Subject: Hand-held egg candler, request for a design

Hello,

We supply small poultry keepers and farm hatcheries. They need a hand-held egg candler: a pocket lamp that shines through an egg in a dark room and shows the air cell, the veins and any cracks. We expect to sell 100,000 a year and want a works cost of no more than €5 each, without cells.

It must suit hens' eggs from 40 to 48 mm wide, held by the blunt end. The shell should rest on a full circle that shuts in stray light, at least 3 mm clear of the lamp itself. Brown eggs need about 80 lumens of white light. Whatever touches the egg must stay under 40 °C after five minutes in a 25 °C room. It must also come off by hand for washing; if it simply pulls off, that should take 5 to 20 N. People press the egg on with up to 5 N, and the on/off control with up to 50 N.

Many of our customers are far from a good shop, so the lamp must run on ordinary AA cells (IEC LR6). It must also be rechargeable from a USB lead. We want two hours of light from a charge and 45 minutes from alkaline AA power. A cell put in backwards must do no harm.

It goes in a shirt pocket: at most 120 mm long and 36 mm wide, and no more than 45 g without cells. Our incubators already carry a spring clip for a lamp. The clip grips a round 20 mm body over a length of 25 mm. The lamp must also take our wrist cord, which is 0.8 mm thick.

Hatcheries are damp and hands are wet, so please design for splashes to IP44. It need not survive immersion.

Regards,
Purchasing, poultry equipment

**Design reasoning**

## What the brief fixes

The clip sets a round 20 mm body. An AA cell is up to 14.5 mm across, so a single cell fits inside with wall to spare. The 120 mm length has to hold the cell, the lamp, the switch and a seat for the egg.

Load cases:
- 50 N of thumb on the control
- 5 N of egg on its seat
- 5 to 20 N to pull the seat off
- about 1.4 W of heat at worst (4.2 V × 0.34 A from a full lithium cell)

## Layout choices

| Question | Chosen | Rejected, and why |
|---|---|---|
| Cells | One AA-size cell in line | Two AA in line add about 50 mm, giving some 155 mm. Two side by side need 29 mm. |
| Recharging | A protected 14500 lithium cell with its own USB-C socket | A charger in the lamp adds a socket, a circuit and another opening to seal. The €5 decides against it. |
| Switch | On the axis, at the tail | A side switch is 8 mm deep with its plunger, and the wall beside the cell is only 1.5 to 2.6 mm. |
| Body | Aluminium | ABS saves about 12 g, but it blocks the heat and needs a separate return conductor. Steel weighs nearly three times as much. |
| Egg seat | Push-on cup with three ribs | A thread needs an unscrewing mould. A full-round tight fit is stiff, so small size errors change the pull greatly. |
| Reversed cell | Insulating washer | A series diode wastes a large share of a 1.5 V cell's voltage. |

## One bay for two kinds of cell

The bore is 14.8 mm where it guides the cell's ends, and 17 mm between them. The bay is 56 mm between the switch board and the positive contact, and it takes cells from 49.2 to 52.5 mm long. The spring is 0.5 mm wire, 5.5 mm outside, with 3.5 active coils and a free length of 8.9 mm. Its rate is 79,000 × 0.5⁴ / (8 × 5³ × 3.5) = 1.4 N/mm. That gives 3 N on the shortest AA and 7 N on a 52 mm lithium cell.

A white LED needs about 2.75 V, so an AA needs a boost driver. It holds 260 mA, for about 100 lm. A full lithium cell lies above the driver's output, so the current then passes straight through. A 2.4 Ω ballast on the LED board would pass (4.2 − 2.75) / 2.4 = 0.60 A, so it is 1.45 / 0.34 = 4.3 Ω, which limits the current to about 340 mA.

The polarity washer stands 0.5 mm proud of the positive contact. A pip at least 1 mm high reaches through it, and a reversed cell's flat end does not.

## Light forward, heat backward

The LED board lies on a thermal pad on an aluminium carrier, which screws into the barrel. The pad costs 0.5 mm / (3 W/mK × 49 mm²) = 3.4 K/W, so about 5 K at 1.4 W.

The reflector, lens and a soft O-ring stack up inside the head. The head stops metal to metal on the carrier's flange, so tightening cannot crush the optics. The O-ring, squeezed from 2 to 1.6 mm, clamps them with an estimated 35 N.

If no heat left the 31 g of aluminium, five minutes would warm it by 1.4 × 300 / (31 × 0.9) = 15 K, to 40 °C. The egg touches only the plastic cup.

## Seating the egg

The cup's rounded mouth meets the shell on a circle of about 28 mm. I take the blunt end of a 40 mm egg as a ball. It bulges 20 − √(20² − 14.2²) = 5.9 mm below that circle. The circle lies 10.2 mm ahead of the head's nose, which leaves 4.3 mm. Wider eggs bulge less.

The ribs are 0.15 mm tight on a 21 mm seat on the barrel. The sleeve stands clear between them, so it can bend. A cone on the head stops the cup.

## Tail: thumb, cord and splashes

A rubber boot covers the latching switch. The push passes through the switch and its board into a screwed brass ring, and so into the cap. If the boot's soft stem squashes, the dome lands on the switch holder, which stands on the same board.

The cord enters a 1.5 mm side hole and leaves by a flute in the boot, through a 1.0 mm gap.

Each barrel end has the same socket: M18 × 0.75 behind an O-ring of 1 mm cord. The ring sits in a gap of (18.4 − 16.8) / 2 = 0.8 mm, a squeeze of 20%.

## Pieces and processes at 100,000 a year

| Piece | Material | Process, and what it asks |
|---|---|---|
| Barrel | Aluminium 6061 | Turned from tube, bored wider in the middle, flats milled, anodised; flats stand above the waist, threads masked |
| Tail cap, head | Aluminium 6061 | Turned from tube, anodised, the cap's threads masked; chamfered thread starts, and a thread relief on the cap |
| LED carrier | Aluminium 6061 | Turned from bar and drilled; left bare, as it carries current |
| Contact rings (2) | Brass C360 | Turned from tube, slotted; flat contact face |
| Positive contact | Brass C260 | Headed from wire, nickel plated; a small foot that one blow can form |
| Cell spring | Spring steel | Coiled, nickel plated |
| Egg cup, switch holder | ABS | Moulded; 0.7° draft, even walls |
| Reflector | ABS | Moulded, metallised; polished core |
| Lens | Polycarbonate | Moulded; gate on a rim flat |
| Centring ring | PA6 | Moulded; straight pull |
| Button boot | TPE | Moulded; undercuts shallow enough to strip |
| Polarity guard | PET | Die-cut from adhesive strip |
| Three boards | FR4 | Etched and reflowed; bare rims on the driver and switch boards for the rings |

Bought parts are the cell, latching switch, O-rings, lens seal, thermal pad and wire.

## Order of assembly

1. Solder the contact and leads to the driver. Fit the carrier's O-ring, feed the leads through, clamp the driver with its ring and stick on the guard.
2. Add the pad and LED board, and solder the leads. Stack the centring ring, reflector, lens and seal, then screw the head home with epoxy.
3. Solder the switch and spring to their board.
4. Fit the O-ring and boot to the cap and line up the flute. Press in the holder, then clamp the switch board.
5. Screw the carrier into the greased barrel. Insert the cell, screw on the tail, test, and push on the cup.

## Check against the brief

| Target | Verdict |
|---|---|
| 120 × 36 mm | Met: 105.4 × 32 mm |
| 45 g without cells | Not shown yet: 43.8 g by calculation. With a plain bore it would be 48.9 g, 24 g of it the barrel; the clip sets its outside and the cell its bore. So the bore widens to 17 mm over its middle 32 mm, with sloped ends so that the cell cannot catch. This saves 0.785 × (17² − 14.8²) × 32 × 0.0027 = 4.7 g, and the slopes 0.4 g more. The small parts on the boards are not counted; they must be added up, with 1.2 g left for them, and the lamp weighed |
| Clip, 20 mm over 25 mm | Met: 32.6 mm of plain waist |
| Eggs 40–48 mm, 3 mm clear | Met: full circle; 4.3 mm at the smallest, with its blunt end taken as a ball |
| 80 lm | To be tested; about 100 lm expected |
| Under 40 °C | To be tested; the estimate for the metal is about 40 °C at most, with no heat lost |
| Pull 5–20 N | **Missed** by the loosest cups, which may fall below 5 N once the ABS relaxes; about 12 N expected at nominal size |
| 5 N on the egg | Met: 5 N / 29 mm² = 0.17 MPa on the cup's stop; ABS yields at about 40 MPa |
| 50 N on the control | To be tested, chiefly on the bought switch |
| AA and USB charging | Both cells fit. The lithium cell charges from a USB lead, but only out of the lamp; the buyer must say whether that will do. The driver's start at 0.9 V is to be tested |
| Two hours on a charge | To be tested; 800 mAh / 340 mA = 2.35 h |
| 45 minutes on an alkaline AA | To be tested; about 0.9 h expected, as the 4.3 Ω ballast takes 15% more power than 2.4 Ω would |
| Reversed cell | Met for a flat end wider than 12 mm: held off the contact by 0.5 mm, or 0.2 mm if the washer sags on to the brass ring below it. To be tested on cells with a narrower, raised base |
| 0.8 mm cord | Met with the button at rest: 1.0 mm way. To be tested with it pressed |
| IP44 | To be tested, once the O-rings' pilots fit closer |
| €5 | Not costed; it must be before release. Served by having no charger, tube stock, one socket form, one contact ring used twice and straight-pull moulds |

Weak spots, of which I accept only the third:
- The loosest cups may fall below 5 N once the ABS relaxes. The sleeve must be slit between the ribs into three springy tongues, which snap into a groove on the seat instead of staying strained. The tongues' width and length are to be worked out, and so is their way over the 20.7 mm head, on which a snap more than 0.15 mm high would drag; pull tests must set the snap's height.
- With all tolerances on size, and the parts centred, the body O-rings' squeeze runs from about 10 to 29%. Off centre by the pilot's 0.1 mm play, the thinnest ring has none left on one side, so the pilot must be made a closer fit before release.
- The boot has no key, so its flute is lined up by hand, within 3°.
- A plain driver would drain an unprotected lithium cell too far. This one must take a cell above 2 V at switch-on for lithium; no alkaline AA reaches that. When a lithium cell falls to 3.0 V under load, the driver must shut down and a transistor in the LED's lead open, which cuts the straight path too, until the next switch-on. It may then draw 10 µA at most, as the switch can be left on. A lithium cell already below 2 V would pass for an AA, so only protected ones may be used. The cut-off is to be tested and costed.

## Cup grip and lithium drain

The model below doesn't have the cup's tongues and groove yet. They hold up its release, because the brief's pull depends on them. So do the cut-off, which isn't in the model yet either, and its test, because a drained cell can catch fire on recharging.

design.py (build123d, millimetres) builds the pieces and their assembly, and ends with product, the parts list, where each made piece names the folder of its shop programs. Its other words: bodies: what moves as one, the first standing still; joins: how the copies of a body hold; joints: a tree, each at 0 in the pose drawn; holds_by: the pair that keeps a setting, or hand, or load; stops: copies that meet at the end of a range; springs: their two ends; cables: drawn only; order: each copy with the way it comes from, and how far; show: about six seconds of the product at work; stands: false if it is held, hung or bolted down; comes_out: pulls right out; carries: the load of its use; yearly: how many are made in a year; spec: the ratings, loads, sizes and flows of such a product; turn: leaves its place by turning; tolerances: datums, sizes and fits that matter, by piece.

FILE: design.py
"""Hand-held LED egg candler: an aluminium torch with a push-on egg cup, for one rechargeable 14500 cell or one AA."""
from math import cos, radians, sin, sqrt, tan

from build123d import *


# Barrel
barrel_d, barrel_len = 20, 69.5
band_d, band_turned_d, flats = 21, 21.2, 20  # over the corners; before the flats are cut
land_d, land_len = 20.6, 1.4
rear_band_end, front_band_start, front_band_end = 10.8, 44, 58
ring_grooves, ring_groove_r, ring_groove_d = (51, 54.5, front_band_end), 0.5, 20.6  # the flats run out in the last, under the cup
cup_seat_end, cup_lead = 63, 3  # a round seat for the cup's ribs, and its lead-in
cell_bore = 14.8  # takes an IEC LR6 (AA) or a protected 14500 cell, 14.5 at most
middle_bore, middle_len, middle_run = 17, 32, 3  # saves weight between the cell's ends; sloped at both ends, so the cell cannot catch
edge = 0.3

# Body joints: M18 x 0.75, 6H/6g, and a greased O-ring 16.5 x 1 between plain lands, squeezed by 20%
thread_d, pitch, thread_minor, thread_len, relief_w, lead_in = 18, 0.75, 17.2, 4.2, 1.5, 0.5
oring_d, oring_cord, gland_d, gland_at, gland_w, pilot_d, pilot_len = 16.5, 1, 16.8, 0.9, 1.3, 18.2, 2.8
seal_d, seal_mouth_d, seal_len, run_out = 18.4, 19.3, 3.3, 1.2
stud_len = relief_w + thread_len
spigot_len = pilot_len + stud_len
socket_thread = spigot_len + run_out
socket_len = socket_thread + run_out
seal_mouth = [(seal_mouth_d, 0), (seal_d, gland_at), (seal_d, seal_len)]
stud = [(gland_d, 0), (gland_d, relief_w), (thread_d, relief_w), (thread_d, stud_len - lead_in), (thread_d - 2 * lead_in, stud_len)]
spigot = [(pilot_d, 0), (pilot_d, gland_at), (gland_d, gland_at), (gland_d, gland_at + gland_w), (pilot_d, gland_at + gland_w),
          (pilot_d, pilot_len), *[(d, pilot_len + z) for d, z in stud]]

# Round boards, their seats, and the solid brass rings, M15 x 0.5, that clamp them on a ledge and join their rims to the body
board_d, board_t, led_board_t, seat_d, room_d = 14.3, 1.6, 1, 14.5, 13.4
switch_seat_depth, driver_seat_depth, ring_run_out = 5.6, 4.9, 1.1
ring_d, ring_pitch, ring_bore, ring_len, slot_w, slot_depth = 15, 0.5, 12, 3, 1.5, 1

# Tail cap
cap_d, cap_ring, cap_round = 20.4, 4.8, 0.6
cap_len = cap_ring + spigot_len
strap_d, strap_at, recess_d = 1.5, 2.1, 16.6  # a wrist strap's thin cord goes in at the side, and out through the boot's flute, inside the rim
recess_depth, bead_groove_w = 4.1, 0.9

# Button boot
boot_d, boot_side, boot_top, boot_round = 16.4, 1.2, 3.3, 1
dot_d, dot_h, dot_pitch, dot_field = 0.7, 0.3, 1.1, 7.6
bead_d, bead_t, bead_bore = 17.6, 0.7, 12.4  # springs freely into its groove; the holder then squeezes it outward by 13%
dome_t, stem_d, stem_preload = 1, 3, 0.3
cord_gap, flute_w, flute_round, flute_turn = 1, 2, 0.5, 50  # the cord's way between cap and boot, set in line with the strap hole
flute_floor_d = recess_d - 2 * cord_gap

# Tail switch, its holder, the cell and its spring
switch_w, switch_h, switch_round, plunger_d, plunger_h, stroke = 8, 5.5, 1, 3, 2.5, 2
tab_span, tab_w, tab_t = 10, 1.5, 0.3
holder_d, holder_len, holder_wall, holder_hole = 13.2, 7, 1, 5
cell_d, cell_len, pip_d, pip_h = 14.3, 52, 5.1, 1.2
usb_w, usb_h, usb_depth, usb_at = 8.4, 2.6, 7, 47.5  # the cell's own USB-C charging socket
spring_d, spring_wire, spring_coils, spring_free = 5.5, 0.5, 3.5, 8.9  # 3 to 8 N on cells of 49.2 to 52.5; straight, not tapered

# LED carrier, leads, positive contact and its guard
flange_len, pin_hole_d, pin_hole_depth, shelf_t, led_seat_depth = 3, 1.4, 1.5, 3, 4.4
carrier_len = spigot_len + flange_len + stud_len
room_depth = carrier_len - led_seat_depth - shelf_t
heat_pad_w, heat_pad_t = 7, 0.5
lead_d, lead_hole, lead_r, driver_lead_r = 0.9, 2.4, 5.4, 4.7
contact_d, contact_h, contact_foot_d, contact_foot_h = 4, 3.8, 5.5, 1
guard_d, guard_bore, guard_t = 16.4, 7, 1
cell_volts, led_amps, led_volts, ballast_ohms = 3.7, 0.26, 2.75, 4.3  # about 100 lm; 0.34 A at most, from a full lithium cell

# Optics and head
centring_d, centring_t, centring_bore, collar_d, collar_h = 9, 1, 5.3, 6.7, 0.5
optic_d, aperture_d, throat_d, lens_t = 17, 13, 7.1, 1.5
reflector_len, reflector_wall, focal = 6, 1, 1.4
lens_seal_d, lens_seal_cord, lens_seal_gap = 13, 2, 1.6  # an O-ring 13 x 2 of 50 Shore A, which clamps the optics with about 35 N
head_d, head_shoulder, shoulder_len, nose_d, nose_tip_d, nose_taper, head_lip = 20.7, 3, 1, 19.6, 18, 2, 1
head_thread = stud_len + run_out
gate_flat = 0.4  # keeps a gate's stub clear of the bore round it

# Egg cup
cup_len = 40
draft = 0.7  # degrees, on cup and switch holder
sleeve_d, chamber_d, lip_d, lip_t = 23.9, 26.7, 32, 1
step_start, step_end, flare_start, blend = 17.8, 19.2, 36.2, 1
cup_wall, sleeve_bore, mouth_d, cup_stop, stop_bore = 1.3, 21.9, 28.8, 18.5, 19.8
ribs, rib_w, rib_start, rib_ramp, rib_grip = 3, 1.2, 0.3, 1.2, 0.15  # tight on the diameter, for a pull of about 12 N
rib_d = band_d - rib_grip

# Stations along the axis, from the tail cap's end face
barrel_end = cap_ring + barrel_len
switch_board_at = cap_len - switch_seat_depth
plunger_at = switch_board_at - switch_h - plunger_h
spring_at = switch_board_at + board_t
carrier_at = barrel_end - spigot_len
driver_at = carrier_at + driver_seat_depth - board_t
cell_at = driver_at - contact_h - cell_len
spring_len = cell_at - spring_at
heat_pad_at = carrier_at + carrier_len - led_seat_depth
led_board_at = heat_pad_at + heat_pad_t
centring_at = led_board_at + led_board_t
reflector_at = centring_at + centring_t
lens_at = reflector_at + reflector_len
head_at = barrel_end + flange_len
head_len = lens_at + lens_t + lens_seal_gap + head_lip - head_at
cup_at = head_at + head_shoulder - cup_stop
cup_travel = head_at + head_len - cup_at + 3
slope = tan(radians(draft))
UP = (Align.CENTER, Align.CENTER, Align.MIN)


def section(*corners):
    """Half a round piece's section from its corners: (diameter, z), or (diameter, z, radius) where it is rounded."""
    with BuildSketch() as sketch:
        Polygon(*[(d / 2, z) for d, z, *_ in corners], align=None)
        for d, z, *radius in corners:
            if radius:
                fillet(sketch.vertices().sort_by_distance((d / 2, z, 0))[0], *radius)
    return Plane.XZ * sketch.sketch


def board_seat(mouth, way, depth):
    """The thread for a contact ring and the seat for its board, from a mouth at z toward way (1 or -1)."""
    end = depth - ring_run_out
    steps = [(0, 0), (ring_d + edge, 0), (ring_d, edge / 2), (ring_d, end), (seat_d, end), (seat_d, depth), (0, depth)]
    return section(*[(d, mouth + way * z) for d, z in steps])


def make_barrel():
    """Both ends have the same socket. Its bare, greased threads carry the return current."""
    rise = (band_turned_d - barrel_d) / 2
    middle = [(cell_bore, middle_len / 2 + middle_run), (middle_bore, middle_len / 2),
              (middle_bore, -middle_len / 2), (cell_bore, -middle_len / 2 - middle_run)]
    socket = [(0, 0), *seal_mouth, (thread_d, seal_len + (seal_d - thread_d) / 2), (thread_d, socket_thread), (thread_minor, socket_thread),
              (thread_minor, socket_len), (cell_bore + 2 * edge, socket_len), (0, socket_len + cell_bore / 2 + edge)]
    with BuildPart() as barrel:
        revolve(section((cell_bore, 0), (land_d - edge, 0), (land_d, edge / 2), (land_d, land_len - edge), (band_turned_d, land_len),
                        (band_turned_d, rear_band_end - rise), (barrel_d, rear_band_end + rise), (barrel_d, front_band_start),
                        (band_turned_d, front_band_start + rise), (band_turned_d, front_band_end), (band_d, front_band_end), (band_d, cup_seat_end),
                        (head_d, cup_seat_end + cup_lead), (head_d, barrel_len - edge / 2), (head_d - edge, barrel_len), (cell_bore, barrel_len),
                        *[(d, barrel_len / 2 + z) for d, z in middle]))
        with Locations(*[(0, 0, z) for z in ring_grooves]):
            Torus(ring_groove_d / 2 + ring_groove_r, ring_groove_r, mode=Mode.SUBTRACT)
        with BuildSketch():
            Circle(band_d)
            RegularPolygon(band_d / 2, flats, mode=Mode.SUBTRACT)
        extrude(amount=front_band_end, mode=Mode.SUBTRACT)
        revolve(section(*socket), mode=Mode.SUBTRACT)
        revolve(section(*[(d, barrel_len - z) for d, z in socket]), mode=Mode.SUBTRACT)
    return barrel.part


def make_tail_cap():
    with BuildPart() as cap:
        revolve(section((room_d, 0), (cap_d, 0, cap_round), (cap_d, cap_ring - edge / 2), (cap_d - edge, cap_ring),
                        *[(d, cap_ring + z) for d, z in spigot], (room_d, cap_len)))
        revolve(board_seat(cap_len, -1, switch_seat_depth), mode=Mode.SUBTRACT)
        Cylinder(recess_d / 2, recess_depth, align=UP, mode=Mode.SUBTRACT)
        chamfer(cap.edges().group_by(Axis.Z)[0].sort_by(SortBy.RADIUS)[0], edge)
        with Locations((0, 0, recess_depth - bead_groove_w)):
            Cylinder(bead_d / 2, bead_groove_w, align=UP, mode=Mode.SUBTRACT)
        with BuildSketch(Plane.YZ), Locations((0, strap_at)):
            Circle(strap_d / 2)
        extrude(amount=cap_d, mode=Mode.SUBTRACT)
    return cap.part


def make_boot():
    """Stands on its bead, dome up. The flute's first slope turns the strap's cord toward the cap's mouth, and its second leads it out under the dome."""
    side, top, stem_end = recess_depth + boot_side, recess_depth + boot_top, recess_depth - plunger_at - stem_preload
    dome_r = ((boot_d / 2) ** 2 + (top - side) ** 2) / (2 * (top - side))
    dome = lambda r, depth=0: top - dome_r + sqrt((dome_r - depth) ** 2 - r ** 2)
    floor_start, floor_end = recess_depth - strap_at - strap_d / 2 + cord_gap, recess_depth - edge + cord_gap * tan(radians(45 / 2))
    rise = (cap_d - flute_floor_d) / 2
    with BuildPart() as boot:
        with BuildSketch(Plane.XZ) as half:
            with BuildLine():
                Polyline((holder_d / 2, dome(holder_d / 2, dome_t)), (holder_d / 2, 3 * bead_t), (bead_bore / 2, 1.5 * bead_t), (bead_bore / 2, 0),
                         (bead_d / 2, 0), (bead_d / 2, bead_t), (boot_d / 2, bead_t), (boot_d / 2, side))
                RadiusArc((boot_d / 2, side), (0, top), -dome_r)
                Polyline((0, top), (0, stem_end), (stem_d / 2, stem_end), (stem_d / 2, dome(stem_d / 2, dome_t)))
                RadiusArc((stem_d / 2, dome(stem_d / 2, dome_t)), (holder_d / 2, dome(holder_d / 2, dome_t)), dome_r - dome_t)
            make_face()
            fillet(half.vertices().sort_by_distance((boot_d / 2, side, 0))[0], boot_round)
            fillet(half.vertices().sort_by_distance((bead_d / 2, bead_t, 0))[0], edge)
        revolve()
        with BuildPart(mode=Mode.PRIVATE) as flute:
            extrude(section((cap_d, floor_start - rise), (flute_floor_d, floor_start, cord_gap), (flute_floor_d, floor_end, cord_gap),
                            (cap_d, floor_end + rise)), flute_w / 2, both=True)
            fillet(flute.edges().filter_by(Plane.XZ).filter_by_position(Axis.X, 0, cap_d / 2 - edge), flute_round)
        add(flute.part, rotation=(0, 0, flute_turn), mode=Mode.SUBTRACT)
        count = 2 * int(dot_field / dot_pitch) + 1
        grid = [spot.position for spot in GridLocations(dot_pitch, dot_pitch, count, count).local_locations]
        with Locations(*[(p.X, p.Y, dome(p.length) + dot_h - dot_d / 2) for p in grid if p.length < dot_field]):
            Sphere(dot_d / 2, rotation=(0, 0, 20))
    return boot.part


def make_holder():
    """Stands on the board and shrouds the switch; it spreads the boot's bead in its groove, and locks it there."""
    lean, bore = 2 * slope * holder_len, holder_d - 2 * holder_wall
    with BuildPart() as holder:
        revolve(section((bore, 0), (holder_d, 0), (holder_d - lean, holder_len, holder_wall), (holder_hole, holder_len),
                        (holder_hole, holder_len - holder_wall), (bore - lean, holder_len - holder_wall, edge)))
    return holder.part


def make_switch_body():
    with BuildPart() as body:
        with BuildSketch():
            RectangleRounded(switch_w, switch_w, switch_round)
        extrude(amount=switch_h)
        Box(tab_span, tab_w, tab_t, align=UP)
        with Locations((0, 0, switch_h)):
            Hole(plunger_d / 2 + 0.05, stroke + 1)
    return body.part


def make_switch_plunger():
    with BuildPart() as plunger:
        Cylinder(plunger_d / 2, plunger_h + 1, align=UP)
    return plunger.part


def make_board(thickness):
    """The outline of all three boards. The LED's is FR4 with thermal vias, not aluminium-cored"""
    with BuildPart() as board:
        Cylinder(board_d / 2, thickness, align=UP)
    return board.part


def make_contact_ring():
    """Its plain face bears on a board's bare rim; a key turns it by the two slots."""
    with BuildPart() as ring:
        Cylinder(ring_d / 2, ring_len, align=UP)
        chamfer(ring.edges().filter_by(GeomType.CIRCLE), 0.7 * ring_pitch)
        Hole(ring_bore / 2)
        with Locations((0, 0, ring_len)):
            Box(2 * ring_d, slot_w, 2 * slot_depth, mode=Mode.SUBTRACT)
    return ring.part


def make_spring():
    with BuildPart() as spring:
        Cylinder(spring_d / 2, spring_len, align=UP)
        Hole(spring_d / 2 - spring_wire)
    return spring.part


def make_cell():
    with BuildPart() as cell:
        Cylinder(cell_d / 2, cell_len - pip_h, align=UP)
        chamfer(cell.edges().filter_by(GeomType.CIRCLE), 0.4)
        Cylinder(pip_d / 2, cell_len, align=UP)
        with BuildSketch(Plane.YZ.offset(cell_d / 2)), Locations((0, usb_at)):
            SlotOverall(usb_w, usb_h)
        extrude(amount=-usb_depth, mode=Mode.SUBTRACT)
    return cell.part


def make_oring(bore, cord):
    with BuildPart() as oring:
        Torus((bore + cord) / 2, cord / 2)
    return oring.part


def make_contact():
    """Meets the pip of an IEC LR6 (AA) or button-top 14500 cell, and keeps its shoulder off the contact ring."""
    with BuildPart() as contact:
        revolve(section((0, 0), (contact_foot_d, 0, edge), (contact_foot_d, contact_foot_h, edge), (contact_d, contact_foot_h, edge),
                        (contact_d, contact_h, edge), (0, contact_h)))
    return contact.part


def make_guard():
    """Self-adhesive, and proud of the positive contact: a cell's pip reaches through it, the flat end of a reversed cell does not."""
    with BuildPart() as guard:
        Cylinder(guard_d / 2, guard_t, align=UP)
        Hole(guard_bore / 2)
    return guard.part


def make_carrier():
    """Barrel and head both seat on its flange, which has two holes for a pin spanner; its shelf cools the LED."""
    front = spigot_len + flange_len
    flange = [(head_d - edge, front), (head_d, front - edge / 2), (head_d, spigot_len + edge / 2), (head_d - edge, spigot_len)]
    with BuildPart() as carrier:
        revolve(section((0, carrier_len), *[(d, front + z) for d, z in reversed(stud)], *flange, *[(d, spigot_len - z) for d, z in spigot], (0, 0)))
        revolve(board_seat(0, 1, driver_seat_depth), mode=Mode.SUBTRACT)
        Cylinder(room_d / 2, room_depth, align=UP, mode=Mode.SUBTRACT)
        with Locations((0, 0, carrier_len)):
            Hole(seat_d / 2, led_seat_depth)
        with Locations((0, 0, carrier_len - led_seat_depth)), PolarLocations(lead_r, 2):
            Hole(lead_hole / 2, shelf_t + 1)
        with Locations((0, 0, front - flange_len / 2)), PolarLocations(head_d / 2, 2, 90), Locations(Rot(0, 90, 0)):
            Hole(pin_hole_d / 2, pin_hole_depth)
    return carrier.part


def make_heat_pad():
    with BuildPart() as pad:
        Box(heat_pad_w, heat_pad_w, heat_pad_t, align=UP)
    return pad.part


def make_centring_ring():
    """Its bore goes over the corners of a 3535 LED."""
    with BuildPart() as ring:
        Cylinder(centring_d / 2, centring_t, align=UP)
        Cylinder(collar_d / 2, centring_t + collar_h, align=UP)
        Hole(centring_bore / 2)
        chamfer(ring.edges().group_by(Axis.Z)[0].sort_by(SortBy.RADIUS)[0], edge)
    return ring.part


def bowl_r(z):
    """The reflector's parabola, with its focus on the LED's die."""
    return sqrt((throat_d / 2) ** 2 + 4 * focal * (z - collar_h))


def make_reflector():
    rim = reflector_len - reflector_wall
    heights = [collar_h + (reflector_len - collar_h) * i / 4 for i in range(5)]
    with BuildPart() as reflector:
        with BuildSketch(Plane.XZ):
            with BuildLine():
                bowl = Spline(*[(bowl_r(z), z) for z in heights])
                back = ThreePointArc((centring_d / 2, 0), *[(bowl_r(z) + reflector_wall + 0.1, z) for z in (rim / 2, rim)])
                Polyline(bowl @ 1, (optic_d / 2, reflector_len), (optic_d / 2, rim), back @ 1)
                Polyline(back @ 0, (throat_d / 2, 0), bowl @ 0)
            make_face()
        revolve()
        split(bisect_by=Plane.YZ.offset(optic_d / 2 - gate_flat), keep=Keep.BOTTOM)
    return reflector.part


def make_lens():
    with BuildPart() as lens:
        Cylinder(optic_d / 2, lens_t, align=UP)
        split(bisect_by=Plane.YZ.offset(optic_d / 2 - gate_flat), keep=Keep.BOTTOM)
    return lens.part


def make_head():
    """Screwed home on the carrier's flange, where epoxy locks and seals it. Nose and shoulder are tapered, so the cup finds its way on."""
    outside = [(head_d - edge, 0), (head_d, edge / 2), (head_d, head_shoulder), (nose_d, head_shoulder + shoulder_len),
               (nose_d, head_len - nose_taper), (nose_tip_d, head_len)]
    inside = [(thread_d + edge, 0), (thread_d, edge / 2), (thread_d, head_thread), (thread_minor, head_thread), (thread_minor, head_len - head_lip),
              (aperture_d, head_len - head_lip), (aperture_d, head_len - edge), (aperture_d + 2 * edge, head_len)]
    with BuildPart() as head:
        revolve(section(*outside, *reversed(inside)))
    return head.part


def make_cup():
    """Stands on the sleeve's mouth. Three ribs grip the barrel's seat there, where the sleeve gives, and guide on the head,
    whose shoulder centres and stops the inner ring. The flare seats a hen's egg."""
    wide = lambda d, z: d + 2 * slope * z
    cone = lambda d: (d, cup_stop + shoulder_len * (head_d - d) / (head_d - nose_d))
    chamber_bore, floor = chamber_d - 2 * cup_wall, cup_stop + cup_wall
    with BuildPart() as cup:
        with BuildSketch(Plane.XY.offset(rib_start)), PolarLocations(sleeve_bore / 2, ribs):
            Rectangle(cup_wall, rib_w)
        extrude(amount=cup_stop - rib_start)
        revolve(section((0, rib_start), (sleeve_bore, rib_start), (rib_d, rib_start + rib_ramp), (rib_d, cup_stop), (0, cup_stop)), mode=Mode.SUBTRACT)
        outside = [(sleeve_d, 0, edge), (wide(sleeve_d, step_start), step_start, blend), (chamber_d, step_end, 2 * blend),
                   (wide(chamber_d, flare_start - step_end), flare_start, blend), (lip_d, cup_len - lip_t, lip_t / 2), (lip_d, cup_len, lip_t / 2)]
        inside = [(mouth_d, cup_len, cup_wall), (wide(chamber_bore, flare_start - floor), flare_start + cup_wall / 2, blend + cup_wall),
                  (chamber_bore, floor, cup_wall), (stop_bore, floor, edge), cone(stop_bore), cone(wide(sleeve_bore, -cup_stop)), (sleeve_bore, 0, edge)]
        revolve(section(*outside, *inside))
    return cup.part


# The torch lies along +y with its tail toward -y; each piece's z runs along it
axis_h, clocking, cap_turn = lip_d / 2, -20, -5
boot_turn = cap_turn + flute_turn
AXIS = Plane((0, 0, axis_h), x_dir=(sin(radians(clocking)), 0, cos(radians(clocking))), z_dir=(0, 1, 0)).location


def on(station, back=False, turn=0):
    """A place on the axis; back turns the piece toward the tail."""
    return AXIS * Pos(0, 0, station) * Rot(0, 0, turn) * Rot(180 * back, 0, 0)


def point(station, r=0):
    return list((AXIS * Pos(r, 0, station)).position)

if __name__ == "__main__":
    board, ring, oring = make_board(board_t), make_contact_ring(), make_oring(oring_d, oring_cord)
    assembly = Compound(children=[
        on(cap_ring) * make_barrel(),  # Barrel-1
        on(0, turn=cap_turn) * make_tail_cap(),  # Tail cap-1
        on(recess_depth, back=True, turn=boot_turn) * make_boot(),  # Button boot-1
        on(switch_board_at, back=True) * make_holder(),  # Switch holder-1
        on(switch_board_at, back=True) * make_switch_body(),  # Switch body-1
        on(plunger_at) * make_switch_plunger(),  # Switch plunger-1
        on(spring_at, back=True) * board,  # Switch board-1
        on(spring_at) * ring,  # Contact ring-1
        on(spring_at) * make_spring(),  # Cell spring-1
        on(cap_ring + gland_at + gland_w / 2) * oring,  # O-ring-1
        on(cell_at) * make_cell(),  # Cell-1
        on(carrier_at - guard_t) * make_guard(),  # Polarity guard-1
        on(carrier_at) * make_carrier(),  # LED carrier-1
        on(barrel_end - gland_at - gland_w / 2) * oring,  # O-ring-2
        on(driver_at, back=True) * ring,  # Contact ring-2
        on(driver_at, back=True) * make_contact(),  # Positive contact-1
        on(driver_at, turn=180) * board,  # Driver board-1
        on(heat_pad_at) * make_heat_pad(),  # Thermal pad-1
        on(led_board_at) * make_board(led_board_t),  # LED board-1
        on(centring_at) * make_centring_ring(),  # Centring ring-1
        on(reflector_at) * make_reflector(),  # Reflector-1
        on(lens_at) * make_lens(),  # Lens-1
        on(lens_at + lens_t + lens_seal_gap / 2) * make_oring(lens_seal_d, lens_seal_cord),  # Lens seal-1
        on(head_at) * make_head(),  # Head-1
        on(cup_at, turn=180) * make_cup(),  # Egg cup-1
    ])

ALU, FORWARD, BACK = "aluminium 6061-T6", [0, 1, 0], [0, -1, 0]
SWITCH = "latching push switch 8 x 8, on-off, 2 mm stroke, 5 N, 30 V 1.5 A"
CELL = f"Li-ion cell 14500, {cell_volts} V 800 mAh, button top, with protection circuit, thermistor and USB-C charger built in"


def thread(male, start, end, d=thread_d, pitch=pitch):
    return {"male": male, "d": d, "pitch": pitch, "from": [0, 0, start], "to": [0, 0, end]}


def band(d, z, size="js9"):
    return {"at": [d / 2, 0, z], "size": size}


def put(*copies, way=None, travel=20):
    return {"put": list(copies), **({"from": way, "travel": travel} if way else {})}


product = {
    "name": "Hand-held LED egg candler",
    "yearly": 100000,

    "pieces": {
        "Barrel": {"folder": "barrel", "material": ALU, "finish": "aluminium", "threads": [
            thread(False, seal_len, socket_thread), thread(False, barrel_len - seal_len, barrel_len - socket_thread)]},
        "Tail cap": {"folder": "tail_cap", "material": ALU, "finish": "aluminium", "threads": [
            thread(True, cap_len, cap_len - thread_len), thread(False, cap_len, switch_board_at + ring_run_out, ring_d, ring_pitch)]},
        "LED carrier": {"folder": "carrier", "material": ALU, "finish": "aluminium", "threads": [
            thread(True, 0, thread_len), thread(True, carrier_len, carrier_len - thread_len),
            thread(False, 0, driver_seat_depth - ring_run_out, ring_d, ring_pitch)]},
        "Head": {"folder": "head", "material": ALU, "finish": "aluminium", "threads": [thread(False, 0, head_thread)]},
        "Contact ring": {"folder": "contact_ring", "material": "brass C360", "finish": "brass", "threads": [thread(True, 0, ring_len, ring_d, ring_pitch)]},
        "Positive contact": {"folder": "contact", "material": "brass C260", "finish": "nickel"},
        "Cell spring": {"folder": "spring", "material": "spring steel", "finish": "nickel"},
        "Egg cup": {"folder": "cup", "material": "ABS", "finish": "black plastic"},
        "Button boot": {"folder": "boot", "material": "TPE", "finish": "black rubber"},
        "Switch holder": {"folder": "holder", "material": "ABS", "finish": "white plastic"},
        "Centring ring": {"folder": "centring_ring", "material": "PA6", "finish": "white plastic"},
        "Polarity guard": {"folder": "guard", "material": "PET", "finish": "white plastic"},
        "Reflector": {"folder": "reflector", "material": "ABS", "finish": "chrome"},  # vacuum aluminised
        "Lens": {"folder": "lens", "material": "PC", "finish": "clear"},
        "Driver board": {"folder": "driver_board", "material": "FR4"},
        "LED board": {"folder": "led_board", "material": "FR4"},
        "Switch board": {"folder": "switch_board", "material": "FR4"},
        "Switch body": {"bought": SWITCH, "finish": "black plastic", "material": "PA6", "grams": 0.7},
        "Switch plunger": {"bought": SWITCH, "finish": "white plastic", "material": "acetal (POM)", "grams": 0.1},
        "Thermal pad": {"bought": "thermal pad 7 x 7 x 0.5, glass-fibre reinforced, self-adhesive, 3 W/mK", "finish": "grey rubber", "material": "silicone", "grams": 0.1},
        "Cell": {"bought": CELL, "finish": "blue plastic", "grams": 20},
        "O-ring": {"bought": f"ORING {oring_d}x{oring_cord}", "material": "rubber NBR"},  # fitted with silicone grease
        "Lens seal": {"bought": f"ORING {lens_seal_d}x{lens_seal_cord}", "material": "silicone"},
    },
    "bodies": {
        "torch": ["Barrel-1"],
        "tail": ["Tail cap-1", "Button boot-1", "Switch holder-1", "Switch body-1", "Switch board-1", "Contact ring-1", "Cell spring-1", "O-ring-1"],
        "button": ["Switch plunger-1"],
        "cup": ["Egg cup-1"],
    },
    "joins": [["Switch body-1", "Switch board-1", "solder"], ["Cell spring-1", "Switch board-1", "solder"], ["Positive contact-1", "Driver board-1", "solder"],
              ["Switch holder-1", "Button boot-1", "press"], ["Thermal pad-1", "LED carrier-1", "glue"],
              ["Polarity guard-1", "LED carrier-1", "glue"], ["Head-1", "LED carrier-1", "glue"]],
    "joints": [
        {"name": "tail", "type": "screw", "on": "torch", "moves": "tail", "at": point(0), "axis": BACK, "pitch": pitch,
         "range": [0, 360 * 10], "comes_out": True, "holds_by": ["O-ring-1", "Barrel-1"]},
        {"name": "cup", "type": "turn-slide", "on": "torch", "moves": "cup", "at": point(cup_at), "axis": FORWARD,
         "range": {"slide": [0, cup_travel], "turn": [-180, 180]}, "comes_out": True, "holds_by": ["Egg cup-1", "Barrel-1"]},
        # The switch's own ratchet latches on and off at every other stroke
        {"name": "click", "type": "slide", "on": "tail", "moves": "button", "at": point(plunger_at), "axis": FORWARD, "range": [0, stroke]},
    ],
    "stops": [{"joint": "tail", "at": 0, "between": ["Tail cap-1", "Barrel-1"]}, {"joint": "click", "at": stroke, "between": ["Switch plunger-1", "Switch body-1"]},
              {"joint": "cup.slide", "at": 0, "between": ["Egg cup-1", "Head-1"]}],
    "springs": [{"copy": "Cell spring-1", "from": ["tail", point(spring_at)], "to": ["torch", point(cell_at)]},
                # The switch's own spring returns the plunger, and the rubber dome follows it
                {"copy": "Button boot-1", "from": ["tail", point(recess_depth)], "to": ["button", point(plunger_at)]}],
    "cables": [{"d": lead_d, "finish": finish, "through": [["torch", point(driver_at + board_t, side * driver_lead_r), FORWARD],
                                                           ["torch", point(carrier_at + room_depth, side * lead_r), FORWARD],
                                                           ["torch", point(led_board_at, side * lead_r), FORWARD]]}
               for side, finish in ((1, "red plastic"), (-1, "black plastic"))],
    "order": [
        {"group": "driver", "steps": [put("Driver board-1"), put("Positive contact-1", way=BACK)]},
        {"group": "head", "steps": [put("LED carrier-1"), put("O-ring-2", way=BACK), put("@driver", way=BACK), put("Contact ring-2", way=BACK),
                                    put("Polarity guard-1", way=BACK), put("Thermal pad-1", way=FORWARD), put("LED board-1", way=FORWARD),
                                    put("Centring ring-1", way=FORWARD), put("Reflector-1", way=FORWARD), put("Lens-1", way=FORWARD),
                                    put("Lens seal-1", way=FORWARD), put("Head-1", way=FORWARD)]},
        {"group": "switch", "steps": [put("Switch board-1"), put("Switch body-1", "Switch plunger-1", way=BACK), put("Cell spring-1", way=FORWARD)]},
        {"group": "tail", "steps": [put("Tail cap-1"), put("O-ring-1", way=FORWARD), put("Button boot-1", way=BACK), put("Switch holder-1", way=FORWARD),
                                    put("@switch", way=FORWARD), put("Contact ring-1", way=FORWARD)]},
        put("Barrel-1"), put("@head", way=FORWARD), put("Cell-1", way=BACK, travel=70), put("@tail", way=BACK),
        put("Egg cup-1", way=FORWARD, travel=cup_travel),
    ],
    "show": [{"move": {"click": stroke}, "seconds": 0.8}, {"light": True, "seconds": 0.5}, {"move": {"click": 0}, "seconds": 0.5},
             {"move": {"cup.slide": cup_travel}, "seconds": 1.2}, {"move": {"cup.slide": 0}, "seconds": 1.2}, {"light": True, "seconds": 0.8},
             {"move": {"click": stroke}, "seconds": 0.5}, {"light": False, "seconds": 0.2}, {"move": {"click": 0}, "seconds": 0.5}],
    "carries": [{"on": ["Egg cup-1"], "newtons": 5, "way": BACK}],
    # Mass, volts and hours are with the rechargeable cell; an alkaline AA gives 0.9 hours at full brightness
    "spec": {"size": [lip_d, 105, lip_d], "grams": 64, "volts": cell_volts, "watts": 1.1, "run_hours": 2.3, "ip": 44, "loads": [{"joint": "click", "newtons": 50}]},
    "tolerances": {
        "Egg cup": {"features": [band(rib_d, cup_stop / 4, [-0.07, 0.07])]},
        "Barrel": {"features": [band(band_d, cup_seat_end - 1, "js8"), band(seal_d, pilot_len), band(seal_d, barrel_len - pilot_len)]},
        "Tail cap": {"features": [band(gland_d, cap_ring + gland_at + gland_w / 2), band(pilot_d, cap_ring + gland_at / 2)]},
        "LED carrier": {"features": [band(gland_d, spigot_len - gland_at - gland_w / 2), band(pilot_d, spigot_len - gland_at / 2),
                                     {"at": [0, 0, carrier_len - led_seat_depth], "place": 0.05}]},
        "Head": {"features": [{"at": [(lens_seal_d + lens_seal_cord) / 2, 0, head_len - head_lip], "place": 0.05}]},
    },
    "stands": False,
}
